# Six-servo rod robot for learning experiments

**Who and why**
- A university teaching laboratory lets a computer breed control programs and try each one on a real machine.
- It needs a small crawling robot of six hobby servos joined by rods. The robot tows a trailer that measures how far it gets.
- Ten robots a year.

**Must fit**
- Servos from stock, two makes: case 40.4 x 20 x 36.2 mm; ears 2.5 mm thick with open-sided 4.4 mm holes on 49.5 x 10 mm; three-pin 2.54 mm plugs.
- Their six different horns: 2 mm plates with 1.65 mm holes, 8.5 to 17 mm from the axis.
- Servo ratings: 0.4 N m stalled, 0.13 N m steady, 315 deg/s, 1 A stalled. Pulses of 1 to 2 ms sweep 90 degrees.
- Bench: 6 V, 36 W supply, six pulse lines and a 9 V counting input. All stay on the bench.

**Targets**
- Footprint at most 350 x 300 mm without trailer.
- At most 450 g with trailer, without cables.
- Crawls at least 50 mm a minute on a smooth indoor table.
- Distance read in steps of 10 mm or finer.
- Works up to 1.2 m from the bench plug. A 10 N tug on a cable pulls no plug off.

**Rough use**
- Bred programs are careless. A stalled servo must not bend a rod, free a joint or overheat its lead.
- Students pick the robot up by whatever is nearest.
- They re-link it into other shapes with hand tools, without glue or solder.

**Cost and maker**
- At most 250 euros of parts a robot besides servos, and nothing for tooling.
- The laboratory's workshop has a mill, printers, a sheet folder, saws, a laser cutter, a small lathe, welding and a soldering bench. It buys from metal and plastics stockists, model and toy shops, circuit board makers, electronics distributors and contract machinists.

The designer's answer:

**1. What the robot has to withstand**

Two load cases matter.

- *Crawling.* The robot weighs about 370 g, or 3.6 N. If one servo had to drag all of it at a friction coefficient of 1, on the longest horn radius, it would need 3.6 N x 17 mm = 0.06 N m. The servo gives 0.13 N m steadily.
- *Stall.* 0.4 N m divided by the radius of the hole used gives the rod force, with the rod square to that radius:

| Servo | Radius | Force at stall |
|---|---|---|
| A | 8.5 mm | 47 N |
| B | 12.5 mm | 32 N |
| C | 15 mm | 27 N |
| D | 17 mm | 24 N |
| E | 10 mm | 40 N |
| F | 11 mm | 36 N |

That is 7 to 13 times the 3.6 N of crawling, so stall sizes the joints. I take 50 N for each.

**2. No chassis: the servo cases are the feet**

A base plate is the obvious start. In 2 mm acrylic at 350 x 300 mm it weighs 250 g. The six servos weigh 240 g, so the two together already pass 450 g. A smaller plate would be lighter, but it would still fix the spacing that students want to change. I leave it out and let the cases stand on the table, held only by rods.

A straight row of servos, end to end, also loses. Six lengths of 54.5 mm over the ears take 327 mm, which leaves under 5 mm between neighbours for all their movement. So servos A to E form a ring and F stands inside it. The footprint is about 300 x 260 mm.

**3. Two kinds of joint, because horns and ears differ**

Eleven rods join the servos and a twelfth tows the trailer.

- *On a horn* the rod swings in the horn's plane. A spring-steel clevis does this: a 2.1 mm gap on the 2 mm plate, and a 1.6 mm pin in the 1.65 mm hole. It springs in and out by hand.
- *On an ear* the cases lean every way, so a hinge would bind. A nylon link on a 5 mm steel ball leans up to 35 degrees before its eye meets the ball's collar.
- *Where two rods meet* a fork with a 4.7 mm gap closes over a 4.6 mm wide ball. There are three such knees.

A clevis that points inwards runs onto the horn's hub. Each horn is therefore set on its spline so that the 90 degrees of travel fall where its clevises stay clear.

**4. Making a 4.4 mm hole hold an M2 screw**

A bare M2 screw would have 2.4 mm of play in the ear, and the hole is open to the edge. Two brass bushes with 4.35 mm spigots go in from both faces. The widest opening is 3.4 mm, so they cannot slip out sideways. Each spigot is 1.25 mm long, so they meet in the middle of the 2.5 mm ear and the screw clamps metal, not nylon.

A coned keeper 5.5 mm across sits under the screw head. If a stall forces the eye off its 5 mm ball, the eye still cannot pass.

**5. Rods that spring back**

The rods are 2 mm wire with M2 threads, the size that model-aircraft ends take. Lifting the robot by the middle of rod AB, with a jerk of 10 N over its 106 mm span, gives 10 x 106 / 4 / 0.785 = 340 MPa. Soft steel wire at about 300 MPa would stay bent. Full-hard 301 stainless yields at 965 MPa.

Six rods are straight. The other six are bent at a 5 mm radius; in four of them a bend behind the clevis brings its pin square to the horn. The bends add bending at a stall. I estimate 590 MPa in the thread of rod CD and up to 850 MPa in that of FD, still to be tested; at the 50 N of section 1 both would stay bent.

**6. Getting forward movement out of rocking cases**

Cases with the same friction at both ends would only shuffle. Each case has a 2 mm rubber pad under one end and bare nylon at the other, so it can hold on one and slide on the other as it rocks. PET film round five of the cases gives them smooth flanks.

The first stride has four phases of 0.4 s. Its largest command step is 84 degrees, or 210 deg/s against the servo's 315.

**7. A trailer from a toy construction system**

One-off wheels, bearings and an encoder would eat the budget. A toy brick system has beams, wheels and a rotation sensor that clip together. With a 30.4 mm tyre and 16 counts a turn, one count is 3.14 x 30.4 / 16 = 6 mm. The measuring wheel is keyed to the axle and the other runs free, so the trailer can turn without scrubbing.

**8. Cables and power**

Six servo leads meet a 1.5 m flat tether on a small board. A board bolted to one servo would unbalance that foot, so it lies in a loose capsule, 32 mm across and 49 mm long.

- The tether has 12 cores: six pulses, three supply and three ground. At 2 A a contact, three carry the 6 A peak.
- Each servo has a resettable fuse on the board (not drawn), for now 0.5 A hold and 1 A trip.
- A cable tie round the leads bears on a seat inside the capsule, so a tug stops there and not at the plugs.
- Both cable openings are slit to the rim, so cables go in with their plugs on.
- The trailer's sensor has its own two-core lead to the bench.

**9. Making ten a year**

No mould or die pays at this number.

- *Rods:* wire cut, threaded and, for six of them, bent.
- *Seats, bushes, keepers:* turned from brass bar, eight of each per robot. All are plain round profiles with a through bore.
- *Film and pads:* laser-cut from sheet; the film is then folded hot.
- *Capsule halves:* resin-printed, standing on their rims.
- *Board:* etched FR4 from a board maker.
- *Bought:* servos with horns, clevises, ball links, screws, nuts, connectors, trailer parts.

**10. Assembly and service**

1. Screw the ends onto the rods and lock the clevises with nuts.
2. Glue the film on. Bolt the ball links to the ears, then glue the pads on.
3. Centre each servo electrically, push its horn on and tighten the screw.
4. Clip the trailer together and press in its hitch.
5. Plug the leads into the board, slide it into the cup, lay the leads into the cap's slit, tie them, close the capsule and tape the seam.
6. Lay the servos out and spring the clevises in, one at a time.
7. Sweep one servo at a time on a current-limited supply.

To change a servo, spring off its clevises, undo its ear screws, then open the tape and cut the cable tie to free its plug.

**11. Check against the brief**

- *Footprint:* about 300 x 260 mm as laid out; to be tested during a stride, which pushes the cases about.
- *Mass:* met by estimate, 370 g of the 450 g allowed; weigh the first robot.
- *Supply:* met, 6 V x 6 A = 36 W, but that peak takes the tether's three 2 A contacts to their limit. The supply's 3.15 A slow fuse ends a lasting one; how warm the contacts get until then, if they share unevenly, has to be worked out, and may call for contacts of a higher rating.
- *Crawling 50 mm a minute:* to be tested. I estimate 2.4 to 3 mm a stride, or 90 to 110 mm a minute. At rest only F stands on its pad; the other five stand on a bare corner, and E lies almost on its side. The gain depends on the stride rocking them onto the rubber.
- *Distance steps:* met, 6 mm against 10 mm. But only one wheel counts. With wheels 54 mm apart, a 90 degree swing of the trailer alone can add or remove 27.1 x 1.57 = 43 mm. Trials should be long. The laboratory has yet to say what error it allows; if less than these 43 mm, the measuring wheel must move to the middle of the track.
- *1.2 m from the bench:* met, 1.5 m tether and 2 m sensor lead.
- *10 N tug:* not met at the bench, the rest to be tested. The tether's own pull goes through its soldered terminal, and only tape holds the capsule shut. At the bench nothing holds the tether and sensor plugs in, so both cables need a clamp there, which isn't in the model yet.
- *Stall, rods and joints:* not met by rods CD and FD, the rest to be tested. Rod FD has only about 14% in hand (965 / 850). A rod nearly in line with its horn's radius can see more than 50 N, and a servo swept alone pushes its neighbours together. FD bends once servo D's 24 N grows to 24 x 965 / 850 = 27 N, and CD once servo C's 27 N grows to 27 x 965 / 590 = 44 N. Both limits lie under the 50 N that I take for a stall, so both rods need shallower bends. How shallow has to be worked out at the worst horn angle; it may cost clearance to their neighbours, and whether CD can get there with its clevis pin still square to the horn must be checked. The same angle decides whether rod CB, 154 mm long, stays under the 63 N or so at which it buckles.
- *Stall, leads:* to be tested. The fuse's trip current equals the stall current, so it may act slowly. It must give way to a smaller one that trips well below 1 A and still holds the walking current, which has to be measured.
- *Lifting by any part:* to be tested. Rod AB passes at 340 MPa, and the longest, CB, at 10 x 154 / 4 / 0.785 = 490 MPa, against 965 MPa; a pull on a sharply bent rod, a horn or a lead is not worked out, and must be before release.
- *Re-linking:* partly met. The joints come apart with hand tools, but each rod adjusts by only a few millimetres and six are bent for this shape, so other shapes need some new rods. Each robot comes with a set of spare rods, ready threaded, which count towards the 250 euros. Their lengths and bends have still to be worked out from the shapes the laboratory wants.
- *Cost:* not costed; the parts list must first be priced against the 250 euros. Bought model and toy parts, printing and laser cutting serve it, and nothing needs tooling.

The model that follows still has the old rods CD and FD, and the smaller fuses and the bench clamps are not in it. All three hold up its release, and so do the list of spare rods, the lifting sums still owed and the pricing of the parts.

design.py (build123d, millimetres) builds the pieces and their assembly, and ends with product, the parts list, where each made piece names the folder of its shop programs. Its other words: bodies: what moves as one, the first standing still; joins: how the copies of a body hold; joints: a tree, each at 0 in the pose drawn; flexible: thin and springy; loops: pins that close a linkage; rolls: how it runs on the floor; cables: drawn only; order: each copy with the way it comes from, and how far; show: about six seconds of the product at work; along: threaded on before the wire is fixed; yearly: how many are made in a year; spec: the ratings, loads, sizes and flows of such a product; drives: what moves each axis. Part 1 of 2:

FILE: design.py
"""Six-servo rod robot: hobby servos tied together by push rods, which crawls on its servo cases and tows a small trailer."""
import functools
import math
from typing import NamedTuple

from build123d import *


# Servo of the standard size: underside on z = 0, output along z, motor end at -x
CASE_L, CASE_W, CASE_R = 40.4, 20, 1
OUTPUT_END = 10.1
MOTOR_END, CASE_MID = OUTPUT_END - CASE_L, OUTPUT_END - CASE_L / 2
SHOULDER_Z, CROWN_Z, COLLAR_Z = 34, 36.2, 37.2
CROWN_W, CROWN_END, COLLAR_D = 17, -25, 13
SLOPE_Z = 32  # where the sloped cover meets the motor end
LABEL_X, LABEL_L, LABEL_W, LABEL_DEPTH = -18, 10, 15, 0.2
SEAMS_Z, SEAM = (3, 23), 0.25
EAR_Z, EAR_T, EAR_SPAN, EAR_W = 26.7, 2.5, 54.5, 19
EAR_PITCH_X, EAR_PITCH_Y, EAR_HOLE = 49.5, 10, 4.4
EAR_SLIT, EAR_MOUTH = 1, 3.4
RIB_T, RIB_L, RIB_H = 1.4, 6, 2
CASE_SCREW_X, CASE_SCREW_Y = 36, 15.6  # pitches
CASE_SCREW_D, CASE_SCREW_L, CASE_SCREW_HEAD, CASE_SCREW_HEAD_H = 1.6, 30, 3.2, 1.3
LEAD_Z, GROMMET_L, GROMMET_W, GROMMET_H = 4, 3, 6, 3.4
SPLINE_D, SPLINE_ROOT, SPLINE_TEETH, SPLINE_TOP = 5.9, 5.4, 25, 41.2  # 25-tooth servo spline
JOURNAL_L, JOURNAL_PLAY, SPLINE_PILOT = 6, 0.06, 0.6
HORN_SCREW_D, HORN_SCREW_PITCH, HORN_SCREW_DEPTH = 2.5, 0.45, 8

# Horns, moulded as they come with the servos: top face on z = 0
HORN_TOP, HORN_T, HUB_D, HUB_H = 42.8, 2, 8.4, 5.2
SOCKET_DEPTH = HUB_H - (HORN_TOP - SPLINE_TOP)
HORN_BORE, HORN_HOLE, SPLINE_PLAY, HUB_LEAD_IN = 2.7, 1.65, 0.04, 0.3
ARM_TIP_R, ARM_ROOT_R, ARM_BLEND = 2.5, 4.5, 2
SMALL_DISC_D, SMALL_DISC_HOLES = 22, (8.5,)
LARGE_DISC_D, LARGE_DISC_HOLES = 35, (15,)
STAR_HOLES, ARM_HOLES, CROSS_HOLES = (8.5, 12.5), (9, 13, 17), (11, 15)
WHEEL_D, WHEEL_HOLES = 22.5, (10,)
WINDOW_FROM, WINDOW_TO, WINDOW_W, WINDOW_R = 5, 9.3, 4.6, 0.7
# piece, number of arms, radii of the holes in each arm
HORNS = {
    "A": ("Small disc horn", 4, SMALL_DISC_HOLES),
    "B": ("Star horn", 6, STAR_HOLES),
    "C": ("Large disc horn", 5, LARGE_DISC_HOLES),
    "D": ("Arm horn", 2, ARM_HOLES),
    "E": ("Wheel horn", 6, WHEEL_HOLES),
    "F": ("Cross horn", 4, CROSS_HOLES),
}

# White film round the motor end, and the grip pad under one end of the case; the other end slides on its bare nylon
WRAP_T, WRAP_Z = 0.3, 3.5
# piece: length along the case, height, the servos that wear it
WRAPS = {"Tall wrap": (38, 22, "BDF"), "Low wrap": (34, 18, "A"), "Short wrap": (22, 19, "E")}
PAD_T, PAD_L, PAD_W, PAD_LOBES, PAD_R = 2, 18, 19.5, 3, 1
PAD_OVERHANG = 3

# Rod ends for M2 rods: pivot at the origin, pivot axis z, rod along +x
ROD_D, ROD_PITCH, ROD_THREAD, ROD_ENGAGED, ROD_CHAMFER = 2, 0.4, 8, 5.5, 0.2
# Walking puts about 3 N through a rod, 100 MPa in the thread of the most cranked; a stall gives 590 MPa in rod CD's and at most 850 in FD's
ROD_WIRE = "stainless spring steel 301"  # full hard: yields at 965 MPa
BEND_R, FIRST_BEND = 5, 36
CLEVIS_REACH, CLEVIS_BARREL_D, CLEVIS_BARREL_L, THROAT_GAP = 28, 3.8, 6, 2.7
CLEVIS_W, CLEVIS_LEAF, CLEVIS_GAP, CLEVIS_PIN, PIN_PROUD = 4.4, 0.5, 2.1, 1.6, 0.4
FORK_REACH, FORK_BARREL_D, FORK_LEAF = 19, 4.8, 0.9
SLEEVE_D, SLEEVE_L = 3.5, 10  # locks the white fork
KNEE_GAP, KNEE_PIN, KNEE_LEAF = 4.7, 2, 0.4  # spread over its ball, a wide clevis's leaf bears 800 MPa and springs back
LINK_REACH, LINK_SHANK_D, LINK_SHANK_L, LINK_NECK_L, LINK_NECK_W, LINK_TAPPED = 18, 4.9, 10, 3, 4, 8
LINK_EYE_D, LINK_EYE_T, LINK_EYE_R = 7.6, 2, 0.6
BALL_D, BALL_W, BALL_COLLAR, BALL_BORE = 5, 4.6, 2.6, 2.05  # the eye leans 35 degrees from square before it meets the collar
BALL_GRIP = 0.02  # the nylon socket is sprung over its ball
NUT_H, NUT_AF = 1.6, 4  # ISO 4032 M2, behind the clevises
INSERT_D, INSERT_H = 3.8, 0.6  # nylon-insert nut M2, on the pivot screws
PIVOT_SCREW = (2, 16, 4, 1.6)  # ISO 7045 M2x16: thread, length, head diameter and height
HORN_SCREW = (HORN_SCREW_D, 8, 5, 2.1)  # ISO 7045 M2.5x8

# Brass bushes, slipped from both faces into an ear's slit hole; their spigots meet, so the M2 screw clamps metal, and their flanges hold the ear between them
BUSH_D, BUSH_FLANGE, BUSH_SPIGOT_D, BUSH_SPIGOT_L, BUSH_BORE, BUSH_CHAMFER = 6, 0.6, EAR_HOLE - 0.05, EAR_T / 2, 2.1, 0.3
SEAT_H, SEAT_TIP_D = 1.8, 2.8
KEEPER_D, KEEPER_H, KEEPER_RIM = 5.5, 1.2, 0.3  # coned washer under the screw's head: the eye cannot pass over it
BALL_RISE = SEAT_H + BALL_W / 2

# Where each servo stands: x, y of its origin, heading, pitch, roll, and the turn of its horn
STANCE = {
    "A": (-138, 1, 129, -14, 12, 95),
    "B": (-36, 87, 81, 21, 5, 173),
    "C": (128, 35, -52, -6, -4, 58),
    "D": (120, -107, 79, 11, -26, 24),
    "E": (-48, -53, 166, 5, -67, 58),
    "F": (-6, -13, 74, 3, -10, -13),
}
# Each horn is set on its spline so that the servo's travel lies where the clevises clear hub and rim: mid-stroke, from the drawn pose
SERVO_TRAVEL = 90
MID_STROKE = {"A": 10, "B": 15, "C": -40, "D": -15, "E": 30, "F": 40}
SCREW_TOP = "ACE"  # the make with screws in its top cover; the others have a sloped cover
PAD_AT_OUTPUT = "AC"
FRONT_KNEE, LOW_KNEE, REAR_KNEE = (4, -113, 15), (17, -104, 5), (23, 76, 37)
KINKS = {"CD": Vector(120, -24, 43), "FD": Vector(9, -74, 22), "FC": Vector(-4, 45, 30), "tow": Vector(165, 62, 42)}

# Capsule: axis along x, leads enter at -x
CAPSULE_AT, CAPSULE_HEADING = (66, 60), 42
CAPSULE_D, CAPSULE_L, CAPSULE_END_R, CAPSULE_WALL = 32, 49, 13, 1.6
SPIGOT_L, SPIGOT_WALL, SPIGOT_PLAY, SPIGOT_CHAMFER = 4, 0.7, 0.15, 0.3
LEAD_HOLE, MOUTH_R = 7.8, 0.5
TETHER_SLOT_W, TETHER_SLOT_H = 16.4, 3.4
LEAD_SLIT, LEAD_SLIT_TURN, TETHER_SLIT = 3, -65, 1.6  # open to the rims, so that cables are laid in with their plugs on
RAIL_Y, RAIL_H, RAIL_PLAY, RAIL_FLARE, RAIL_FLARE_L = 11.5, 5.4, 0.2, 1, 2  # guides for the board
BAND_W, BAND_T = 15, 0.2

# Distribution board, in the capsule's x and y
BOARD_X, BOARD_L, BOARD_W, BOARD_T, BOARD_R = 3, 32, 19, 1.6, 0.6
WING_L, WING_SPAN = 16, 25.5  # the wings run in the capsule's rails
TIE_W, TIE_T, TIE_HEAD, TIE_BORE = 2.5, 1, (4.7, 5, 3.6), 7.2  # drawn tight round the six leads, it bears on a seat behind the cap's mouth
TIE_SEAT_X, TIE_SEAT_D = CAPSULE_WALL + TIE_T - CAPSULE_L / 2, 17
TIE_X = TIE_SEAT_X + TIE_HEAD[0] / 2
PITCH, HEADER_PIN, HEADER_HOLE, HEADER_OUT, HEADER_TAIL = 2.54, 0.64, 1, 6, 3  # 2.54 mm pin header
HEADER_X, HEADER_BACK = 6.5, 1.5
BOARD_Z = -1.5 * PITCH - BOARD_T
PLUG_L, PLUG_W, PLUG_T, PLUG_KEY, PLUG_CONTACT = 14, 7.6, 2.5, 0.6, 0.6  # JR servo plug
PLUG_FACE = HEADER_X - HEADER_BACK - PITCH
CORE_D, CORE_PITCH, RED_LEAD_D = 1.3, 1.35, 2.7
THIN_CORE_D = 1  # the cores inside a red jacket
RED_LEAD_R = RED_LEAD_D / math.sqrt(3)  # in the tie the three red leads lie together, and the flat ones round them
FLAT_LEAD_R = (RED_LEAD_R + RED_LEAD_D + CORE_D) / 2
BUNDLE = "BADEFC"  # the leads in their order round the bundle
TETHER_D, TETHER_STRANDS = 3, 4
TETHER_CORES, TETHER_PITCH, TETHER_X, TETHER_HOLE = 12, 1.27, 15, 0.8
IDC_W, IDC_L, IDC_H, IDC_KEY, TERMINAL_H = 5.6, 18, 11, (1.6, 3.8, 6), 6.5  # 2.54 mm flat-cable connectors
SLACK_AT, SLACK_R, SLACK_TURNS = (335, 200), 60, 3  # the spare metre of tether and sensor lead lies in loose turns

# Trailer of toy bricks: first hole of the near beam at the origin, beams along x, holes along y
TRAILER_AT, TRAILER_HEADING = (193, 122), -32
STUD_PITCH, STUD_D, STUD_H, BRICK_PLAY, CLUTCH = 8, 4.85, 1.7, 0.2, 0.05  # 8 mm toy brick system; studs and cross axles grip by CLUTCH
BEAM_H, BEAM_HOLE_Z, BEAM_HOLE, BEAM_RECESS_D, BEAM_RECESS = 9.6, 5.8, 4.85, 6.2, 0.8
BEAM_W, BEAM_POCKET = STUD_PITCH - BRICK_PLAY, 2
BEAM_TRACK, BEAM_STUDS = 2 * STUD_PITCH, 12  # the trailer's length
TRAILER_W = BEAM_TRACK + BEAM_W
PLATE_T, PLATES_X = 3.2, (5 * STUD_PITCH, 10 * STUD_PITCH)
HITCH_X, HITCH_OUT = 3 * STUD_PITCH, 7.2  # a ball link stands in the beam's hole with its eye level, so that the trailer swings on both wheels
NOSE_X, NOSE_D, NOSE_T, NOSE_HUB_W = STUD_PITCH, 24, 6, 7.6  # the hard nose wheel rides clear of the table, and carries the nose only when that dips
NOSE_KNOBS, NOSE_GROOVE, NOSE_TREAD = 14, 2.4, 1.5
AXLE_D, AXLE_RIB, AXLE_L, ROAD_AXLE_L = 4.75, 1.8, 24, 80  # toy cross axles
ROAD_AXLE_X, WHEEL_PLAY, AXLE_BUSH_D, AXLE_BUSH_L = 8 * STUD_PITCH, 0.2, 7.2, 4  # one road axle, just behind the centre of mass
TYRE_D, TYRE_W, TYRE_R, TYRE_STRETCH = 30.4, 12, 2, 0.4
TYRE_SEAT_D, RIM_D, RIM_W = 16, 18, 14
SENSOR_L, SENSOR_W, SENSOR_H = 4 * STUD_PITCH - BRICK_PLAY, 2 * STUD_PITCH - BRICK_PLAY, 2 * BEAM_H
SENSOR_X, SENSOR_Y, ROTOR_D = ROAD_AXLE_X + STUD_PITCH, -BRICK_PLAY - SENSOR_W / 2, 7
WHEELS_Y = (SENSOR_Y - (SENSOR_W + RIM_W) / 2 - WHEEL_PLAY, TRAILER_W + WHEEL_PLAY + RIM_W / 2)  # the measuring wheel, and the idler
LEAD_IN = 0.4

MIN_Z = (Align.CENTER, Align.CENTER, Align.MIN)
MAX_X = (Align.MAX, Align.CENTER, Align.CENTER)
MAX_Z = (Align.CENTER, Align.CENTER, Align.MAX)


# ---------------------------------------------------------------- servos
def case_screw_spots():
    return [(CASE_MID + i * CASE_SCREW_X / 2, j * CASE_SCREW_Y / 2) for i in (-1, 1) for j in (-1, 1)]


@functools.cache
def servo_case(screw_top):
    with BuildPart() as case:
        with BuildSketch():
            with Locations((CASE_MID, 0)):
                RectangleRounded(CASE_L, CASE_W, CASE_R)
        extrude(amount=SHOULDER_Z)
        chamfer(case.edges().group_by(Axis.Z)[0] + case.edges().group_by(Axis.Z)[-1], SEAM)
        with BuildSketch(Plane.XY.offset(SHOULDER_Z)):  # crown over the gears
            Circle(CROWN_W / 2)
            with Locations((CROWN_END / 2, 0)):
                Rectangle(-CROWN_END, CROWN_W)
        extrude(amount=CROWN_Z - SHOULDER_Z)
        chamfer(case.edges().group_by(Axis.Z)[-1], 2 * SEAM)
        if not screw_top:
            with BuildSketch(Plane.XZ):  # slope
                Polygon((MOTOR_END, SLOPE_Z), (CROWN_END + CASE_R, CROWN_Z), (MOTOR_END, CROWN_Z), align=None)
            extrude(amount=CASE_W, both=True, mode=Mode.SUBTRACT)
        with Locations((0, 0, CROWN_Z)):
            Cylinder(COLLAR_D / 2, COLLAR_Z - CROWN_Z, align=MIN_Z)
        with BuildSketch(Plane.XY.offset(CROWN_Z)):  # recess for the type label
            with Locations((LABEL_X, 0)):
                RectangleRounded(LABEL_L, LABEL_W, CASE_R)
        extrude(amount=-LABEL_DEPTH, mode=Mode.SUBTRACT)
        for z in SEAMS_Z:
            with BuildSketch(Plane.XY.offset(z)):
                with Locations((CASE_MID, 0)):
                    Rectangle(CASE_L + 1, CASE_W + 1)
                    RectangleRounded(CASE_L - 2 * SEAM, CASE_W - 2 * SEAM, CASE_R - SEAM, mode=Mode.SUBTRACT)
            extrude(amount=SEAM, mode=Mode.SUBTRACT)
        with BuildSketch(Plane.XY.offset(EAR_Z)):  # ears
            with Locations((CASE_MID, 0)):
                RectangleRounded(EAR_SPAN, EAR_W, CASE_R)
                with GridLocations(EAR_PITCH_X, EAR_PITCH_Y, 2, 2):
                    Circle(EAR_HOLE / 2, mode=Mode.SUBTRACT)
                with GridLocations(EAR_SPAN, EAR_PITCH_Y, 2, 2):
                    Rectangle(EAR_HOLE, EAR_SLIT if screw_top else EAR_MOUTH, mode=Mode.SUBTRACT)
        extrude(amount=EAR_T)
        if not screw_top:
            with BuildSketch(Plane.XZ):  # ribs on the ears
                with Locations((CASE_MID, EAR_Z + EAR_T)):
                    Trapezoid(CASE_L + 2 * RIB_L, RIB_H, math.degrees(math.atan2(RIB_H, RIB_L)), align=(Align.CENTER, Align.MIN))
            extrude(amount=RIB_T / 2, both=True)
        with BuildSketch(Plane.YZ.offset(OUTPUT_END - CASE_R)):  # lead grommet
            with Locations((0, LEAD_Z)):
                RectangleRounded(GROMMET_W, GROMMET_H, CASE_R)
        extrude(amount=GROMMET_L + CASE_R)
        with Locations(*case_screw_places(screw_top)):
            Cylinder(CASE_SCREW_HEAD / 2 + 0.1, 2 * CASE_SCREW_HEAD_H, align=MIN_Z, mode=Mode.SUBTRACT)
            Cylinder(CASE_SCREW_D / 2, CASE_SCREW_L + 0.8, align=MAX_Z, mode=Mode.SUBTRACT)
        with Locations((0, 0, COLLAR_Z)):
            Hole((SPLINE_D + JOURNAL_PLAY) / 2, JOURNAL_L)
    return case.part


def case_screw_places(screw_top):
    seat = Pos(0, 0, SHOULDER_Z - 1) if screw_top else Pos(0, 0, CASE_SCREW_HEAD_H) * Rot(180, 0, 0)
    return [Pos(x, y) * seat for x, y in case_screw_spots()]


def make_screw_top_servo():
    return servo_case(True)


def make_sloped_servo():
    return servo_case(False)


def spline_outline(play=0.0):
    corners = 2 * SPLINE_TEETH
    radii = [((SPLINE_ROOT if k % 2 else SPLINE_D) + play) / 2 for k in range(corners)]
    return [(r * math.cos(math.tau * k / corners), r * math.sin(math.tau * k / corners)) for k, r in enumerate(radii)]


def make_servo_output():
    with BuildPart() as output:
        with Locations((0, 0, COLLAR_Z)):
            Cylinder(SPLINE_D / 2, JOURNAL_L, align=MAX_Z)
        with BuildSketch(Plane.XY.offset(COLLAR_Z)):
            Polygon(*spline_outline(), align=None)
        extrude(amount=SPLINE_TOP - SPLINE_PILOT - COLLAR_Z)
        with Locations((0, 0, SPLINE_TOP)):
            Cone(SPLINE_ROOT / 2 - SPLINE_PLAY, SPLINE_ROOT / 2 - HUB_LEAD_IN, SPLINE_PILOT, align=MAX_Z)
            Hole(HORN_SCREW_D / 2, HORN_SCREW_DEPTH)
    return output.part


def wrap(piece):
    length, height, _ = WRAPS[piece]
    with BuildPart() as film:
        with BuildSketch():
            with Locations((CASE_MID, 0)):
                RectangleRounded(CASE_L + 2 * WRAP_T, CASE_W + 2 * WRAP_T, CASE_R + WRAP_T)
                RectangleRounded(CASE_L, CASE_W, CASE_R, mode=Mode.SUBTRACT)
            split(bisect_by=Plane.YZ.offset(MOTOR_END + length), keep=Keep.BOTTOM)
        extrude(amount=height)
    return film.part


def make_tall_wrap():
    return wrap("Tall wrap")


def make_low_wrap():
    return wrap("Low wrap")


def make_short_wrap():
    return wrap("Short wrap")


@functools.cache
def make_grip_pad():
    lobe = PAD_W / PAD_LOBES
    lobe_x = -CASE_L / 2 - PAD_OVERHANG + lobe / 2
    with BuildPart() as pad:
        with BuildSketch() as outline:
            with Locations((lobe_x, 0)):
                Rectangle(PAD_L - lobe / 2, PAD_W, align=(Align.MIN, Align.CENTER))
                with GridLocations(0, lobe - PAD_R / 2, 1, PAD_LOBES):
                    Circle((lobe + PAD_R) / 2)
            fillet([v for v in outline.vertices() if abs(v.X - lobe_x) > PAD_R and abs(v.Y) > PAD_R], PAD_R)
        extrude(amount=-PAD_T)
    return pad.part


# ---------------------------------------------------------------- horns
def arms_outline(servo):
    _, arms, (*_, tip) = HORNS[servo]
    taper = math.asin((ARM_ROOT_R - ARM_TIP_R) / tip)
    flank = [(x + r * math.sin(taper), r * math.cos(taper)) for x, r in ((tip, ARM_TIP_R), (0, ARM_ROOT_R))]
    with BuildSketch() as outline:
        Circle(ARM_ROOT_R)
        with PolarLocations(0, arms):
            Polygon(*flank, *[(x, -y) for x, y in flank[::-1]], align=None)
            with Locations((tip, 0)):
                Circle(ARM_TIP_R)
        if crotches := [v for v in outline.vertices() if ARM_ROOT_R + 0.1 < math.hypot(v.X, v.Y) < tip]:
            fillet(crotches, ARM_BLEND)
    return outline.sketch


def disc_outline(diameter):
    with BuildSketch() as outline:
        Circle(diameter / 2)
    return outline.sketch


def wheel_outline():
    _, spokes, holes = HORNS["E"]
    with BuildSketch() as window:
        Polygon((WINDOW_FROM, 0), (WINDOW_TO, -WINDOW_W / 2), (WINDOW_TO, WINDOW_W / 2), align=None)
        fillet(window.vertices(), WINDOW_R)
    with BuildSketch() as outline:
        Circle(WHEEL_D / 2)
        with PolarLocations(holes[-1], spokes):
            Circle(ARM_TIP_R)
        fillet([v for v in outline.vertices() if abs(math.hypot(v.X, v.Y) - WHEEL_D / 2) < 0.01], ARM_BLEND)
        with PolarLocations(0, spokes, start_angle=180 / spokes):
            add(window.sketch, mode=Mode.SUBTRACT)
    return outline.sketch


def horn(servo, outline):
    _, arms, holes = HORNS[servo]
    with BuildPart() as part:
        extrude(outline, amount=HORN_T, dir=(0, 0, -1))
        Cylinder(HUB_D / 2, HUB_H, align=MAX_Z)
        with BuildSketch(Plane.XY.offset(-HUB_H)):  # 25-tooth servo spline
            Polygon(*spline_outline(SPLINE_PLAY), align=None)
        extrude(amount=SOCKET_DEPTH, mode=Mode.SUBTRACT)
        with Locations(Pos(0, 0, -HUB_H) * Rot(180, 0, 0)):
            CounterSinkHole(SPLINE_ROOT / 2, SPLINE_ROOT / 2 + HUB_LEAD_IN, SOCKET_DEPTH)
        Hole(HORN_BORE / 2)
        for radius in holes:
            with PolarLocations(radius, arms):
                Hole(HORN_HOLE / 2)
    return part.part


def make_small_disc_horn():
    return horn("A", disc_outline(SMALL_DISC_D))


def make_star_horn():
    return horn("B", arms_outline("B"))


def make_large_disc_horn():
    return horn("C", disc_outline(LARGE_DISC_D))


def make_arm_horn():
    return horn("D", arms_outline("D"))


def make_wheel_horn():
    return horn("E", wheel_outline())


def make_cross_horn():
    return horn("F", arms_outline("F"))


# ---------------------------------------------------------------- rod ends
def fork(reach, barrel_d, leaf, gap, pin_d):
    """Two springy leaves on a tapped barrel; the pin is fast in one leaf and snaps through the other."""
    throat = reach - CLEVIS_BARREL_L
    run = [(-CLEVIS_W, gap / 2), (CLEVIS_W, gap / 2), (throat, THROAT_GAP / 2), (throat + 1, THROAT_GAP / 2)]
    with BuildPart() as part:
        with BuildSketch(Plane.XZ):
            Polygon(*run, *[(x, z + leaf) for x, z in run[::-1]], align=None)
            mirror(about=Plane.XZ)
        extrude(amount=CLEVIS_W, both=True)
        with BuildSketch():
            Circle(CLEVIS_W / 2)
            side = [(0, -CLEVIS_W / 2), (throat / 2, -CLEVIS_W / 2), (throat + 1, -0.45 * barrel_d)]
            Polygon(*side, *[(x, -y) for x, y in side[::-1]], align=None)
        extrude(amount=gap, both=True, mode=Mode.INTERSECT)
        with BuildSketch(Plane.YZ.offset(throat)):
            Circle(barrel_d / 2)
            Circle(ROD_D / 2, mode=Mode.SUBTRACT)
        extrude(amount=CLEVIS_BARREL_L)
        Cylinder(pin_d / 2, gap + 2 * (leaf + PIN_PROUD))
        chamfer(part.edges().group_by(Axis.Z)[0] + part.edges().group_by(Axis.Z)[-1], BUSH_CHAMFER)
    return part.part


def make_clevis():
    return fork(CLEVIS_REACH, CLEVIS_BARREL_D, CLEVIS_LEAF, CLEVIS_GAP, CLEVIS_PIN)


def make_wide_clevis():
    return fork(CLEVIS_REACH, CLEVIS_BARREL_D, KNEE_LEAF, KNEE_GAP, KNEE_PIN)


def make_white_fork():
    return fork(FORK_REACH, FORK_BARREL_D, FORK_LEAF, KNEE_GAP, KNEE_PIN)


def make_ball_link():
    shank_x = LINK_REACH - LINK_SHANK_L
    with BuildPart() as link:
        Cylinder(LINK_EYE_D / 2, LINK_EYE_T)
        fillet(link.edges().filter_by(GeomType.CIRCLE), LINK_EYE_R)
        Box(shank_x, LINK_NECK_W, LINK_EYE_T - SEAM, align=(Align.MIN, Align.CENTER, Align.CENTER))
        with BuildSketch():
            Polygon((shank_x - LINK_NECK_L, 0), (LINK_REACH - LINK_TAPPED, 0), (LINK_REACH - LINK_TAPPED, ROD_D / 2), (LINK_REACH, ROD_D / 2),
                    (LINK_REACH, LINK_SHANK_D / 2 - BUSH_CHAMFER), (LINK_REACH - BUSH_CHAMFER, LINK_SHANK_D / 2),
                    (shank_x, LINK_SHANK_D / 2), (shank_x - LINK_NECK_L, ROD_D / 2), align=None)
        revolve(axis=Axis.X)
        Sphere((BALL_D - BALL_GRIP) / 2, mode=Mode.SUBTRACT)
    return link.part


def make_link_ball():
    with BuildPart() as ball:
        Sphere(BALL_D / 2)
        Cylinder(BALL_COLLAR / 2, BALL_W)
        Hole(BALL_BORE / 2)
    return ball.part


def bush_profile(seat):
    """Radius and height from the spigot's end to the top; the flange bears on the ear at z = 0."""
    spigot = BUSH_SPIGOT_D / 2
    outside = [(spigot - BUSH_CHAMFER, -BUSH_SPIGOT_L), (spigot, BUSH_CHAMFER - BUSH_SPIGOT_L), (spigot, 0), (BUSH_D / 2, 0), (BUSH_D / 2, BUSH_FLANGE)]
    return outside + [(SEAT_TIP_D / 2, SEAT_H)] * seat


def turned(outside, bore=0.0):
    with BuildPart() as part:
        with BuildSketch(Plane.XZ):
            Polygon((bore / 2, outside[0][1]), *outside, (bore / 2, outside[-1][1]), align=None)
        revolve(axis=Axis.Z)
    return part.part


def make_ball_seat():
    return turned(bush_profile(True), BUSH_BORE)


def make_ear_bush():
    return turned(bush_profile(False), BUSH_BORE)


def keeper_profile():
    """Radius and height from the ball's collar to the screw's head."""
    return [(SEAT_TIP_D / 2, 0), (KEEPER_D / 2, KEEPER_H - KEEPER_RIM), (KEEPER_D / 2, KEEPER_H)]


def make_link_keeper():
    return turned(keeper_profile(), BUSH_BORE)


def make_lock_sleeve():
    with BuildPart() as sleeve:
        Cylinder(SLEEVE_D / 2, SLEEVE_L, align=MIN_Z)
        chamfer(sleeve.edges().filter_by(GeomType.CIRCLE), ROD_CHAMFER)
        Hole(ROD_D / 2)
    return sleeve.part


def pan_screw(d, length, head_d, head_h):
    with BuildPart() as screw:
        Cylinder(head_d / 2, head_h, align=MIN_Z)
        fillet(screw.edges().group_by(Axis.Z)[-1], head_h / 2)
        Cylinder(d / 2, length, align=MAX_Z)
        chamfer(screw.edges().group_by(Axis.Z)[0], ROD_CHAMFER)
        with BuildSketch(Plane.XY.offset(head_h)):  # cross recess
            for turn in (0, 90):
                Rectangle(d, d / 4, rotation=turn)
        extrude(amount=-head_h / 2, mode=Mode.SUBTRACT)
    return screw.part


def make_case_screw():
    return pan_screw(CASE_SCREW_D, CASE_SCREW_L, CASE_SCREW_HEAD, CASE_SCREW_HEAD_H)


def make_pivot_screw():
    return pan_screw(*PIVOT_SCREW)


def make_horn_screw():
    return pan_screw(*HORN_SCREW)


def make_nut():
    with BuildPart() as nut:
        with BuildSketch():
            RegularPolygon(NUT_AF / 2, 6, major_radius=False)
        extrude(amount=NUT_H)
        Hole(ROD_D / 2)
    return nut.part


def make_pivot_nut():
    with BuildPart() as nut:
        add(make_nut())
        with Locations((0, 0, NUT_H)):
            Cone(INSERT_D / 2, (INSERT_D - INSERT_H) / 2, INSERT_H, align=MIN_Z)
        Hole(ROD_D / 2)
    return nut.part


# ---------------------------------------------------------------- layout of the linkage
def pad_place(servo):
    return Pos(CASE_MID, 0) * Rot(0, 0, 180 * (servo in PAD_AT_OUTPUT))


@functools.cache
def servo_place(servo):
    """Each servo leans as its rods hold it, and stands on its lowest corner."""
    x, y, heading, pitch, roll, _ = STANCE[servo]
    lean = Rot(0, 0, heading) * Rot(0, pitch, 0) * Rot(roll, 0, 0)
    feet = (lean * pad_place(servo) * make_grip_pad(), lean * servo_case(servo in SCREW_TOP))
    return Pos(x, y, -min(foot.bounding_box().min.Z for foot in feet)) * lean


def output_place(servo):
    return servo_place(servo) * Rot(0, 0, STANCE[servo][5])


def point(place, x=0.0, y=0.0, z=0.0):
    return (place * Pos(x, y, z)).position


def way(place, x=0.0, y=0.0, z=0.0):
    return point(place, x, y, z) - place.position


CAPSULE = Pos(*CAPSULE_AT, CAPSULE_D / 2 + BAND_T) * Rot(0, 0, CAPSULE_HEADING)
TETHER_PLUG = Pos(*SLACK_AT) * Pos(SLACK_R, SLACK_R)
SENSOR_PLUG = TETHER_PLUG * Pos(PLUG_L, IDC_L, PLUG_T / 2)
TRAILER = Pos(*TRAILER_AT, TYRE_D / 2) * Rot(0, 0, TRAILER_HEADING)
HITCH = TRAILER * Pos(HITCH_X, -HITCH_OUT) * Rot(0, 0, 90)
NOSE_AXLE = TRAILER * Pos(NOSE_X, TRAILER_W / 2) * Rot(-90, 0, 0)
ROAD_AXLE = TRAILER * Pos(ROAD_AXLE_X, 0) * Rot(-90, 0, 0)
SENSOR = TRAILER * Pos(SENSOR_X, SENSOR_Y, -BEAM_HOLE_Z)
# Two plates tie the beams together from above, and a third carries the sensor from below
PLATES = [*[TRAILER * Pos(x, TRAILER_W / 2, BEAM_H - BEAM_HOLE_Z) for x in PLATES_X], SENSOR * Pos(STUD_PITCH, STUD_PITCH / 2, -PLATE_T)]


class End(NamedTuple):
    fitting: str  # the piece that is screwed onto the rod
    on: str  # the body that it pivots on
    place: Location  # the pivot, with its axis along z


def on_horn(servo, arm=0, hole=-1):
    _, arms, holes = HORNS[servo]
    return End("Clevis", f"horn {servo}", output_place(servo) * Rot(0, 0, 360 * arm / arms) * Pos(holes[hole], 0, HORN_TOP - HORN_T / 2))


def on_ear(servo, end, side, under=False):
    """A ball on an ear: end 1 is the output end, -1 the motor end; z points away from the ear."""
    hole = Pos(CASE_MID + end * EAR_PITCH_X / 2, side * EAR_PITCH_Y / 2, EAR_Z + EAR_T / 2)
    return End("Ball link", f"servo {servo}", servo_place(servo) * hole * Rot(180 * under, 0, 0) * Pos(0, 0, EAR_T / 2 + BALL_RISE))


def cranked(end, toward):
    """A clevis and the bend behind it: the rod leaves in the horn's plane, so that the pin stands square in its hole."""
    aim = point(end.place.inverse(), *toward)
    return end, point(end.place, *Vector(aim.X, aim.Y).normalized() * FIRST_BEND)


# A second set aims the tow rod's wide clevis at the horn: it is then flat enough to swing round the hitch's eye without meeting it
TOW_END = on_horn("C", arm=1)
HITCH_BEND = HITCH.position + (TOW_END.place.position - HITCH.position).normalized() * FIRST_BEND

# Each rod from end to end, with the corners of its bends between them.
# Rods CB, DE and tow have a slight set behind the clevis in place of a clevis that is forced askew
RODS = {
    "AB": (on_ear("A", 1, -1), on_ear("B", -1, 1)),  # at B the ball stands in the nearer hole, where its link clears the ear
    "AE": (on_horn("A"), on_ear("E", 1, -1)),
    "FA": (on_horn("F", hole=0), on_ear("A", -1, -1)),
    "CB": (*cranked(on_horn("C", arm=2), on_horn("B").place.position), on_horn("B")),
    "CD": (*cranked(on_horn("C"), KINKS["CD"]), KINKS["CD"], on_ear("D", 1, -1)),  # the ball stands on top of the ear, where it cannot bind
    "DE": (*cranked(on_horn("D"), FRONT_KNEE), End("White fork", "rod ED", Pos(*FRONT_KNEE))),
    "ED": (on_horn("E"), End("Ball link", "rod DE", Pos(*FRONT_KNEE))),
    "DF": (on_horn("D", arm=1), End("Ball link", "rod FD", Pos(*LOW_KNEE))),
    "FD": (on_ear("F", -1, 1, under=True), KINKS["FD"], End("Wide clevis", "rod DF", Pos(*LOW_KNEE))),
    "FC": (on_ear("F", 1, 1, under=True), KINKS["FC"], End("Ball link", "rod CF", Pos(*REAR_KNEE))),  # the ball under the ear
    "CF": (on_ear("C", -1, -1), End("Wide clevis", "rod FC", Pos(*REAR_KNEE))),
    "tow": (*cranked(TOW_END, KINKS["tow"]), HITCH_BEND, End("Wide clevis", "trailer", HITCH)),
}
REACH = {"Clevis": CLEVIS_REACH, "Wide clevis": CLEVIS_REACH, "White fork": FORK_REACH, "Ball link": LINK_REACH}


def thread_length(name, end):
    return ROD_THREAD + (SLEEVE_L if RODS[name][end].fitting == "White fork" else 0)


def rod_line(name):
    first, *bends, last = RODS[name]
    return [first.place.position, *bends, last.place.position]


def leg(name, end):
    """The direction in which a rod leaves its first (0) or last (-1) pivot."""
    line = rod_line(name)[:: 1 if end == 0 else -1]
    return (line[1] - line[0]).normalized()


def frame(origin, x, near_z):
    return Plane(origin, x_dir=x, z_dir=near_z - x * near_z.dot(x)).location


def fitting_place(name, end):
    fitting, on, place = RODS[name][end]
    axis = leg(name, end).cross(leg(name[::-1], end)) if on.startswith("rod") else way(place, z=1)
    return frame(place.position, leg(name, end), axis)


def rod_place(name):
    line, along = rod_line(name), leg(name, 0)
    start = line[0] + along * (REACH[RODS[name][0].fitting] - ROD_ENGAGED)
    return frame(start, along, along.cross(line[2] - line[1]) if len(line) > 2 else Vector(0, 0, 1))


@functools.cache
def rod_path(name):
    """The wire's centre line in its own coordinates. It is cut to whole millimetres; the last thread takes up the rest."""
    _, *bends, last = rod_line(name)
    last += leg(name, -1) * (REACH[RODS[name][-1].fitting] - ROD_ENGAGED)
    corners = [point(rod_place(name).inverse(), *p) for p in (*bends, last)]
    here, edges = Vector(), []
    for corner, beyond in zip(corners, corners[1:]):
        into, out = (corner - here).normalized(), (beyond - corner).normalized()
        setback = BEND_R * math.tan(math.radians(into.get_angle(out)) / 2)
        edges += [Edge.make_line(here, corner - into * setback), Edge.make_tangent_arc(corner - into * setback, into, corner + out * setback)]
        here = corner + out * setback
    bent, rest = sum(edge.length for edge in edges), corners[-1] - here
    return [*edges, Edge.make_line(here, here + rest.normalized() * (round(bent + rest.length) - bent))]


def make_rod(name):
    path = rod_path(name)
    with BuildPart() as rod:
        with BuildSketch(Plane.YZ):
            Circle(ROD_D / 2)
        sweep(path=Wire(path))
        chamfer(rod.faces().filter_by(GeomType.PLANE).edges(), ROD_CHAMFER)
    return rod.part


# ---------------------------------------------------------------- capsule and its board
def capsule_half(side):
    """The half toward +x (side 1) carries the spigot, the other (side -1) its seat."""
    radius, inner = CAPSULE_D / 2, CAPSULE_D / 2 - CAPSULE_WALL
    rail_from = 0 if side > 0 else SPIGOT_L + 2 * RAIL_PLAY
    gap = BOARD_T / 2 + RAIL_PLAY
    groove = [(side * rail_from, gap + RAIL_FLARE), (side * (rail_from + RAIL_FLARE_L), gap), (side * (WING_L / 2 + RAIL_PLAY), gap)]
    with BuildPart() as room:
        Cylinder(inner, CAPSULE_L - 2 * CAPSULE_WALL, rotation=(0, 90, 0))
        fillet(room.edges().filter_by(GeomType.CIRCLE), CAPSULE_END_R - CAPSULE_WALL)
        with BuildSketch(Plane.YZ.offset(side * rail_from)):  # rails
            with Locations(*[(k * (RAIL_Y + radius / 2), BOARD_Z + BOARD_T / 2) for k in (-1, 1)]):
                Rectangle(radius, RAIL_H)
        extrude(amount=side * (WING_L / 2 + 2 - rail_from), mode=Mode.SUBTRACT)
        split(bisect_by=Plane.YZ.offset(TIE_SEAT_X))  # seat of the cable tie
        with BuildSketch(Plane.YZ.offset(TIE_SEAT_X)):  # room for the tie's head
            Circle(TIE_SEAT_D / 2)
        extrude(amount=TIE_HEAD[0])
    with BuildPart() as half:
        Cylinder(radius, CAPSULE_L, rotation=(0, 90, 0))
        fillet(half.edges().filter_by(GeomType.CIRCLE), CAPSULE_END_R)
        split(bisect_by=Plane.YZ, keep=Keep.TOP if side > 0 else Keep.BOTTOM)
        with BuildSketch(Plane.YZ):
            Circle(inner + SPIGOT_WALL + SPIGOT_PLAY * (side < 0))
        if side > 0:
            extrude(amount=-SPIGOT_L)
            chamfer(half.edges().group_by(Axis.X)[0], SPIGOT_CHAMFER)
        else:
            extrude(amount=-rail_from, mode=Mode.SUBTRACT)
        add(room.part, mode=Mode.SUBTRACT)
        with BuildSketch(Plane.XZ):  # grooves in the rails: flared at their mouths, closed at their far ends
            with Locations((0, BOARD_Z + BOARD_T / 2)):
                Polygon(*groove, *[(x, -z) for x, z in groove[::-1]], align=None)
        extrude(amount=WING_SPAN / 2 + RAIL_PLAY, both=True, mode=Mode.SUBTRACT)
        with BuildSketch(Plane.YZ):
            if side > 0:
                SlotOverall(TETHER_SLOT_W, TETHER_SLOT_H)
            else:
                Circle(LEAD_HOLE / 2)
        extrude(amount=side * CAPSULE_L, mode=Mode.SUBTRACT)
        fillet([edge for edge in half.edges(Select.NEW) if edge.length > MOUTH_R and abs((edge % 0.5).X) < 0.9], MOUTH_R)  # no sharp edge on the cables
        with BuildSketch(Plane.YZ):  # slit from the cable's opening to the rim
            with PolarLocations(radius, 1, start_angle=0 if side > 0 else LEAD_SLIT_TURN):
                Rectangle(CAPSULE_D, TETHER_SLIT if side > 0 else LEAD_SLIT)
        extrude(amount=CAPSULE_L, both=True, mode=Mode.SUBTRACT)
    return half.part


def make_capsule_cup():
    return capsule_half(1)


def make_capsule_cap():
    return capsule_half(-1)


def make_band():
    with BuildPart() as band:
        with BuildSketch(Plane.YZ):
            Circle(CAPSULE_D / 2 + BAND_T)
            Circle(CAPSULE_D / 2, mode=Mode.SUBTRACT)
        extrude(amount=BAND_W / 2, both=True)
    return band.part


def header_holes():
    """Ground, supply and signal of each channel in turn."""
    return [(HEADER_X + row * PITCH, channel_y(k)) for k in range(len(STANCE)) for row in range(3)]


def channel_y(channel):
    return ((len(STANCE) - 1) / 2 - channel) * PITCH


def tether_holes():
    return [(TETHER_X + k % 2 * PITCH, (k - (TETHER_CORES - 1) / 2) * TETHER_PITCH) for k in range(TETHER_CORES)]


def board_outline():
    with BuildSketch() as outline:
        with Locations((BOARD_X, 0)):
            Rectangle(BOARD_L, BOARD_W)
        Rectangle(WING_L, WING_SPAN)
        fillet(outline.vertices(), BOARD_R)
    return outline.sketch


def make_board():
    with BuildPart() as board:
        extrude(board_outline(), amount=BOARD_T)
        with Locations(*header_holes()):
            Hole(HEADER_HOLE / 2)
        with Locations(*tether_holes()):
            Hole(TETHER_HOLE / 2)
    return board.part


def make_servo_header():
    """Angled 3 x 6 header, standing on the board's top at z = 0; its pins point to -x."""
    with BuildPart() as header:
        with Locations((PLUG_FACE + PITCH / 2, 0)):
            Box(PITCH, len(STANCE) * PITCH, 3 * PITCH, align=MIN_Z)
        for x, y in header_holes():
            height = x - HEADER_X + PITCH / 2
            with Locations((x, y, height)):
                Box(HEADER_PIN, HEADER_PIN, height + HEADER_TAIL, align=MAX_Z)
            with Locations((x + HEADER_PIN / 2, y, height)):
                Box(x + HEADER_PIN / 2 - PLUG_FACE + HEADER_OUT, HEADER_PIN, HEADER_PIN, align=MAX_X)
    return header.part


def make_servo_plug():
    """Mouth on x = 0, contacts in a row along z; the two bevelled edges are its key."""
    with BuildPart() as plug:
        Box(PLUG_L, PLUG_T, PLUG_W, align=MAX_X)
        chamfer(plug.edges().filter_by(Axis.X).group_by(Axis.Y)[-1], PLUG_KEY)
        with Locations(*[(0, 0, k * PITCH) for k in (-1, 0, 1)]):
            Box(HEADER_OUT + 1, PLUG_CONTACT, PLUG_CONTACT, align=MAX_X, mode=Mode.SUBTRACT)
    return plug.part


def make_cable_tie():
    """Closed round the bundle of leads, which runs along x."""
    with BuildPart() as tie:
        with BuildSketch(Plane.YZ):
            Circle(TIE_BORE / 2 + TIE_T)
            Circle(TIE_BORE / 2, mode=Mode.SUBTRACT)
        extrude(amount=TIE_W / 2, both=True)
        with Locations((0, 0, (TIE_BORE + TIE_T) / 2)):
            Box(*TIE_HEAD, align=MIN_Z)
    return tie.part


def make_tether_terminal():
    """Solder-in terminal that clamps the tether and pierces its cores; it stands on the board's top at z = 0."""
    with BuildPart() as terminal:
        with Locations((TETHER_X + PITCH / 2, 0)):
            Box(IDC_W, IDC_L, TERMINAL_H, align=MIN_Z)
        with Locations(*tether_holes()):
            Cylinder(HEADER_PIN / 2, HEADER_TAIL, align=MAX_Z)
    return terminal.part


def make_tether_plug():
    """Lies on z = 0; the tether enters at x = 0, and the contacts face up."""
    with BuildPart() as plug:
        with Locations((IDC_W / 2, 0)):
            Box(IDC_W, IDC_L, IDC_H, align=MIN_Z)
        with Locations((IDC_W, 0, IDC_H)):
            Box(*IDC_KEY, align=MAX_Z)
        with Locations((IDC_W / 2, 0, IDC_H)):
            with GridLocations(PITCH, PITCH, 2, TETHER_CORES // 2):
                Box(HEADER_HOLE, HEADER_HOLE, HEADER_OUT, align=MAX_Z, mode=Mode.SUBTRACT)
    return plug.part


# ---------------------------------------------------------------- trailer
def brick(along, across, height):
    """A toy brick of so many studs, its underside on z = 0; the sockets below grip studs by their sides."""
    socket = STUD_D - CLUTCH
    with BuildPart() as part:
        Box(along * STUD_PITCH - BRICK_PLAY, across * STUD_PITCH - BRICK_PLAY, height, align=MIN_Z)
        with GridLocations(STUD_PITCH, STUD_PITCH, along, across):
            Cylinder(socket / 2, BEAM_POCKET, align=MIN_Z, mode=Mode.SUBTRACT)
            with Locations((0, 0, height)):
                Cylinder(STUD_D / 2, STUD_H, align=MIN_Z)
        chamfer(part.edges().group_by(Axis.Z)[-1], SPIGOT_CHAMFER)
    return part.part


def make_beam():
    plain = brick(BEAM_STUDS, 1, BEAM_H)
    with BuildPart() as beam:
        with Locations(((BEAM_STUDS / 2 - 1) * STUD_PITCH, 0, -BEAM_HOLE_Z)):
            add(plain)
        for side in (-1, 1):
            with Locations(*[Pos(k * STUD_PITCH, side * BEAM_W / 2) * Rot(-90 * side, 0, 0) for k in range(BEAM_STUDS - 1)]):
                CounterBoreHole(BEAM_HOLE / 2, BEAM_RECESS_D / 2, BEAM_RECESS)
    return beam.part


def make_cross_plate():
    return brick(2, 3, PLATE_T)


def axle_section(grip=0.0):
    with BuildSketch() as cross:
        for turn in (0, 90):
            Rectangle(2 * AXLE_D, AXLE_RIB - grip, rotation=turn)
        Circle((AXLE_D - grip) / 2, mode=Mode.INTERSECT)
    return cross.sketch


def cross_axle(length):
    section = axle_section()
    with BuildPart() as axle:
        Cylinder(AXLE_D / 2, length)
        chamfer(axle.edges().filter_by(GeomType.CIRCLE), LEAD_IN)
        extrude(section, amount=length, both=True, mode=Mode.INTERSECT)
    return axle.part


def keyed(blank):
    """A piece with the cross hole that grips an axle along z."""
    section = axle_section(CLUTCH)
    with BuildPart() as part:
        add(blank)
        extrude(section, amount=AXLE_L, both=True, mode=Mode.SUBTRACT)
    return part.part


def barrel(diameter, length):
    end = [(diameter / 2, length / 2 - LEAD_IN), (diameter / 2 - LEAD_IN, length / 2)]
    return [(r, -z) for r, z in end[::-1]] + end


def make_axle():
    return cross_axle(AXLE_L)


def make_road_axle():
    return cross_axle(ROAD_AXLE_L)


def make_axle_bush():
    return keyed(turned(barrel(AXLE_BUSH_D, AXLE_BUSH_L)))


def make_nose_wheel():
    with BuildPart() as wheel:
        with BuildSketch():
            Circle(NOSE_D / 2)
            with PolarLocations(NOSE_D / 2, NOSE_KNOBS):
                SlotOverall(2 * NOSE_TREAD, NOSE_GROOVE, mode=Mode.SUBTRACT)
        extrude(amount=NOSE_T / 2, both=True)
        Cylinder(AXLE_BUSH_D / 2, NOSE_HUB_W)
    return keyed(wheel.part)


def rim_profile():
    outside, seat = barrel(RIM_D, RIM_W), [(TYRE_SEAT_D / 2, TYRE_W / 2), (RIM_D / 2, TYRE_W / 2)]
    return outside[:2] + [(r, -z) for r, z in seat[::-1]] + seat + outside[2:]


def make_wheel_rim():
    return keyed(turned(rim_profile()))


def make_idler_rim():
    return turned(rim_profile(), BEAM_HOLE)


def make_tyre_ring():
    with BuildPart() as tyre:
        Cylinder(TYRE_D / 2, TYRE_W)
        fillet(tyre.edges().filter_by(GeomType.CIRCLE), TYRE_R)
        Hole((TYRE_SEAT_D - TYRE_STRETCH) / 2)
    return tyre.part


def make_travel_sensor():
    plain = brick(4, 2, SENSOR_H)
    with BuildPart() as sensor:
        add(plain)
        with Locations(Pos(ROAD_AXLE_X - SENSOR_X, 0, BEAM_HOLE_Z) * Rot(90, 0, 0)):
            Hole((ROTOR_D + JOURNAL_PLAY) / 2)
    return sensor.part


def make_sensor_rotor():
    return keyed(turned(barrel(ROTOR_D, SENSOR_W)))


def make_sensor_plug():
    """Mouth on x = 0, two contacts along y; the bevelled edges are its key."""
    with BuildPart() as plug:
        Box(PLUG_L, 2 * PITCH, PLUG_T, align=MAX_X)
        chamfer(plug.edges().filter_by(Axis.X).group_by(Axis.Z)[-1], PLUG_KEY)
        with GridLocations(0, PITCH, 1, 2):
            Box(HEADER_OUT + 1, PLUG_CONTACT, PLUG_CONTACT, align=MAX_X, mode=Mode.SUBTRACT)
    return plug.part


# ---------------------------------------------------------------- copies
SERVOS = "".join(STANCE)
SLOPED = "".join(s for s in SERVOS if s not in SCREW_TOP)
ENDS = [(name, end) for name in RODS for end in (0, -1)]


def ends_with(*fittings):
    return [(name, end) for name, end in ENDS if RODS[name][end].fitting in fittings]


LINKS = ends_with("Ball link")
EAR_LINKS = [(name, end) for name, end in LINKS if RODS[name][end].on.startswith("servo")]
BALLS = [*LINKS, ("tow", -1)]
LOCKED = ends_with("Clevis", "Wide clevis")


def ball_place(name, end):
    return RODS[name][end].place if (name, end) in EAR_LINKS else fitting_place(name, end)


def lock_nut_place(name, end):
    fitting = RODS[name][end].fitting
    return fitting_place(name, end) * Pos(REACH[fitting], 0) * Rot(0, 90, 0)


FAR_SIDE = Pos(0, 0, -BALL_RISE - EAR_T) * Rot(180, 0, 0)  # from a ball to the other face of its ear

if __name__ == "__main__":
    screw_top_servo, sloped_servo, output, case_screw = make_screw_top_servo(), make_sloped_servo(), make_servo_output(), make_case_screw()
    tall_wrap, pad = make_tall_wrap(), make_grip_pad()
    clevis, wide_clevis, ball_link, link_ball = make_clevis(), make_wide_clevis(), make_ball_link(), make_link_ball()
    ball_seat, ear_bush, beam, tyre_ring = make_ball_seat(), make_ear_bush(), make_beam(), make_tyre_ring()
    pivot_screw, horn_screw, nut, plug = make_pivot_screw(), make_horn_screw(), make_nut(), make_servo_plug()
    pivot_nut, link_keeper, cross_plate = make_pivot_nut(), make_link_keeper(), make_cross_plate()
    horn_seat = Pos(0, 0, HORN_TOP)
    assembly = Compound(children=[
        *[servo_place(s) * screw_top_servo for s in SCREW_TOP],  # Screw-top servo
        *[servo_place(s) * sloped_servo for s in SLOPED],  # Sloped servo
        *[output_place(s) * output for s in SERVOS],  # Servo output
        *[servo_place(s) * place * case_screw for s in SERVOS for place in case_screw_places(s in SCREW_TOP)],  # Case screw
        *[servo_place(s) * Pos(0, 0, WRAP_Z) * tall_wrap for s in WRAPS["Tall wrap"][2]],  # Tall wrap
        servo_place(WRAPS["Low wrap"][2]) * Pos(0, 0, WRAP_Z) * make_low_wrap(),  # Low wrap-1
        servo_place(WRAPS["Short wrap"][2]) * Pos(0, 0, WRAP_Z) * make_short_wrap(),  # Short wrap-1
        *[servo_place(s) * pad_place(s) * pad for s in SERVOS],  # Grip pad
        output_place("A") * horn_seat * make_small_disc_horn(),  # Small disc horn-1
        output_place("B") * horn_seat * make_star_horn(),  # Star horn-1
        output_place("C") * horn_seat * make_large_disc_horn(),  # Large disc horn-1
        output_place("D") * horn_seat * make_arm_horn(),  # Arm horn-1
        output_place("E") * horn_seat * make_wheel_horn(),  # Wheel horn-1
        output_place("F") * horn_seat * make_cross_horn(),  # Cross horn-1
        *[output_place(s) * horn_seat * horn_screw for s in SCREW_TOP],  # Black horn screw
        *[output_place(s) * horn_seat * horn_screw for s in SLOPED],  # Bright horn screw
        rod_place("AB") * make_rod("AB"),  # Rod AB-1
        rod_place("AE") * make_rod("AE"),  # Rod AE-1
        rod_place("FA") * make_rod("FA"),  # Rod FA-1
        rod_place("CB") * make_rod("CB"),  # Rod CB-1
        rod_place("CD") * make_rod("CD"),  # Rod CD-1
        rod_place("DE") * make_rod("DE"),  # Rod DE-1
        rod_place("ED") * make_rod("ED"),  # Rod ED-1
        rod_place("DF") * make_rod("DF"),  # Rod DF-1
        rod_place("FD") * make_rod("FD"),  # Rod FD-1
        rod_place("FC") * make_rod("FC"),  # Rod FC-1
        rod_place("CF") * make_rod("CF"),  # Rod CF-1
        rod_place("tow") * make_rod("tow"),  # Rod tow-1
        *[fitting_place(*end) * clevis for end in ends_with("Clevis")],  # Clevis
        *[fitting_place(*end) * wide_clevis for end in ends_with("Wide clevis")],  # Wide clevis
        fitting_place("DE", -1) * make_white_fork(),  # White fork-1
        lock_nut_place("DE", -1) * make_lock_sleeve(),  # Lock sleeve-1
        *[fitting_place(*end) * ball_link for end in LINKS],  # Ball link
        HITCH * ball_link,  # Ball link
        *[ball_place(*end) * link_ball for end in BALLS],  # Link ball
        *[ball_place(*end) * Pos(0, 0, -BALL_RISE) * ball_seat for end in EAR_LINKS],  # Ball seat

        *[ball_place(*end) * FAR_SIDE * ear_bush for end in EAR_LINKS],  # Ear bush
        *[ball_place(*end) * Pos(0, 0, BALL_W / 2) * link_keeper for end in EAR_LINKS],  # Link keeper
        *[ball_place(*end) * Pos(0, 0, BALL_W / 2 + KEEPER_H) * pivot_screw for end in EAR_LINKS],  # Pivot screw
        *[ball_place(*end) * FAR_SIDE * Pos(0, 0, BUSH_FLANGE) * pivot_nut for end in EAR_LINKS],  # Pivot nut
        *[lock_nut_place(*end) * nut for end in LOCKED],  # Lock nut
        CAPSULE * make_capsule_cup(),  # Capsule cup-1
        CAPSULE * make_capsule_cap(),  # Capsule cap-1
        CAPSULE * make_band(),  # Band-1
        CAPSULE * Pos(0, 0, BOARD_Z) * make_board(),  # Board-1
        CAPSULE * Pos(0, 0, BOARD_Z + BOARD_T) * make_servo_header(),  # Servo header-1
        *[CAPSULE * Pos(PLUG_FACE, channel_y(k)) * plug for k in range(len(SERVOS))],  # Servo plug
        CAPSULE * Pos(0, 0, BOARD_Z + BOARD_T) * make_tether_terminal(),  # Tether terminal-1
        CAPSULE * Pos(TIE_X, 0) * make_cable_tie(),  # Cable tie-1
        TETHER_PLUG * make_tether_plug(),  # Tether plug-1
        *[TRAILER * Pos(0, BEAM_W / 2 + y) * beam for y in (0, BEAM_TRACK)],  # Beam
        *[place * cross_plate for place in PLATES],  # Cross plate
        NOSE_AXLE * make_axle(),  # Axle-1
        NOSE_AXLE * make_nose_wheel(),  # Nose wheel-1
        ROAD_AXLE * Pos(0, 0, (sum(WHEELS_Y) + AXLE_BUSH_L) / 2) * make_road_axle(),  # Road axle-1
        ROAD_AXLE * Pos(0, 0, WHEELS_Y[0]) * make_wheel_rim(),  # Wheel rim-1
        ROAD_AXLE * Pos(0, 0, WHEELS_Y[1]) * make_idler_rim(),  # Idler rim-1
        *[ROAD_AXLE * Pos(0, 0, y) * tyre_ring for y in WHEELS_Y],  # Tyre ring
        ROAD_AXLE * Pos(0, 0, WHEELS_Y[1] + (RIM_W + AXLE_BUSH_L) / 2 + WHEEL_PLAY) * make_axle_bush(),  # Axle bush-1
        SENSOR * make_travel_sensor(),  # Travel sensor-1
        ROAD_AXLE * Pos(0, 0, SENSOR_Y) * make_sensor_rotor(),  # Sensor rotor-1
        SENSOR_PLUG * make_sensor_plug(),  # Sensor plug-1
    ])


# ---------------------------------------------------------------- the product
def copy_of(piece, among, which):
    """The name of one copy, as a list: empty if there is none for it."""
    return [f"{piece}-{among.index(which) + 1}"] if which in among else []


def case_of(s):
    return (copy_of("Screw-top servo", SCREW_TOP, s) + copy_of("Sloped servo", SLOPED, s))[0]


def output_of(s):
    return copy_of("Servo output", SERVOS, s)[0]


def horn_of(s):
    return f"{HORNS[s][0]}-1"


def horn_screw_of(s):
    return (copy_of("Black horn screw", SCREW_TOP, s) + copy_of("Bright horn screw", SLOPED, s))[0]


def case_screws_of(s):
    return [f"Case screw-{4 * SERVOS.index(s) + k + 1}" for k in range(4)]


def wraps_of(s):
    return [copy for piece, (_, _, servos) in WRAPS.items() for copy in copy_of(piece, servos, s)]


def fitting_of(name, end):
    fitting = RODS[name][end].fitting
    return copy_of(fitting, ends_with(fitting), (name, end))[0]


def ear_part(piece, end):
    return copy_of(piece, EAR_LINKS, end)[0]


HITCH_LINK, HITCH_BALL = f"Ball link-{len(BALLS)}", f"Link ball-{len(BALLS)}"
# body: its axis, and its copies
WHEELS = {
    "nose wheel": (NOSE_AXLE, ["Axle-1", "Nose wheel-1"]),
    "measuring wheel": (ROAD_AXLE, ["Road axle-1", "Wheel rim-1", "Tyre ring-1", "Sensor rotor-1", "Axle bush-1"]),
    "idler wheel": (ROAD_AXLE * Pos(0, 0, WHEELS_Y[1]), ["Idler rim-1", "Tyre ring-2"]),
}


def bodies():
    found = {}
    for s in "FABCDE":
        found[f"servo {s}"] = [case_of(s), *case_screws_of(s), *wraps_of(s), *copy_of("Grip pad", SERVOS, s)]
        found[f"horn {s}"] = [output_of(s), horn_of(s), horn_screw_of(s)]
    for name in RODS:
        found[f"rod {name}"] = [f"Rod {name}-1"]
    for name, end in ENDS:
        found[f"rod {name}"] += [fitting_of(name, end), *copy_of("Lock nut", LOCKED, (name, end))]
    for name, end in LINKS:
        found[RODS[name][end].on] += copy_of("Link ball", LINKS, (name, end))
    for name, end in EAR_LINKS:
        found[RODS[name][end].on] += [ear_part(piece, (name, end)) for piece in ("Ball seat", "Ear bush", "Link keeper", "Pivot screw", "Pivot nut")]
    found["rod DE"].append("Lock sleeve-1")
    found["rod tow"].append(HITCH_BALL)
    found["trailer"] = ["Beam-1", "Beam-2", "Cross plate-1", "Cross plate-2", "Cross plate-3", "Travel sensor-1", HITCH_LINK]
    return found | {wheel: copies for wheel, (_, copies) in WHEELS.items()}


# How far each free pivot turns from the drawn pose: a clevis until it meets its horn's hub or rim, a link until its eye meets the ball's collar or the case,
# or, if that comes first, until two neighbours touch. The short ends of FC are no limit of its sockets: there rod CF comes down on the loose capsule.
# In other postures the neighbours meet elsewhere
SWING = {
    "FA at horn F": [-277, 11],
    "AE at horn A": [-218, 44],
    "ED at horn E": [-254, 26],
    "CB at horn C": [-137, 108],
    "CB at horn B": [-47, 230],
    "tow at horn C": [-46, 118],
    "CD at horn C": [-8, 238],
    "DE at horn D": [-250, 66],
    "DF at horn D": [-45, 272],
    "FD at servo F": {"tilt": [-39, 24], "lean": [-20, 22], "turn": [-35, 177]},
    "FA at servo A": {"tilt": [-13, 8], "lean": [-11, 8], "turn": [-87, 180]},
    "AB at servo A": {"tilt": [-25, 43], "lean": [-49, 21], "turn": [-29, 180]},
    "AE at servo E": {"tilt": [-9, 15], "lean": [-18, 45], "turn": [-57, 16]},
    "FC at servo F": {"tilt": [-49, 23], "lean": [-1, 26], "turn": [-2, 32]},
    "FC at rod CF": {"tilt": [-26, 1], "lean": [-4, 20], "turn": [-4, 18]},
    "CF at servo C": {"tilt": [-32, 37], "lean": [-11, 9], "turn": [-62, 39]},
    "tow at trailer": {"tilt": [-12, 34], "lean": [-39, 9], "turn": [-74, 72]},
    "CD at servo D": {"tilt": [-55, 17], "lean": [-28, 34], "turn": [-25, 36]},
}
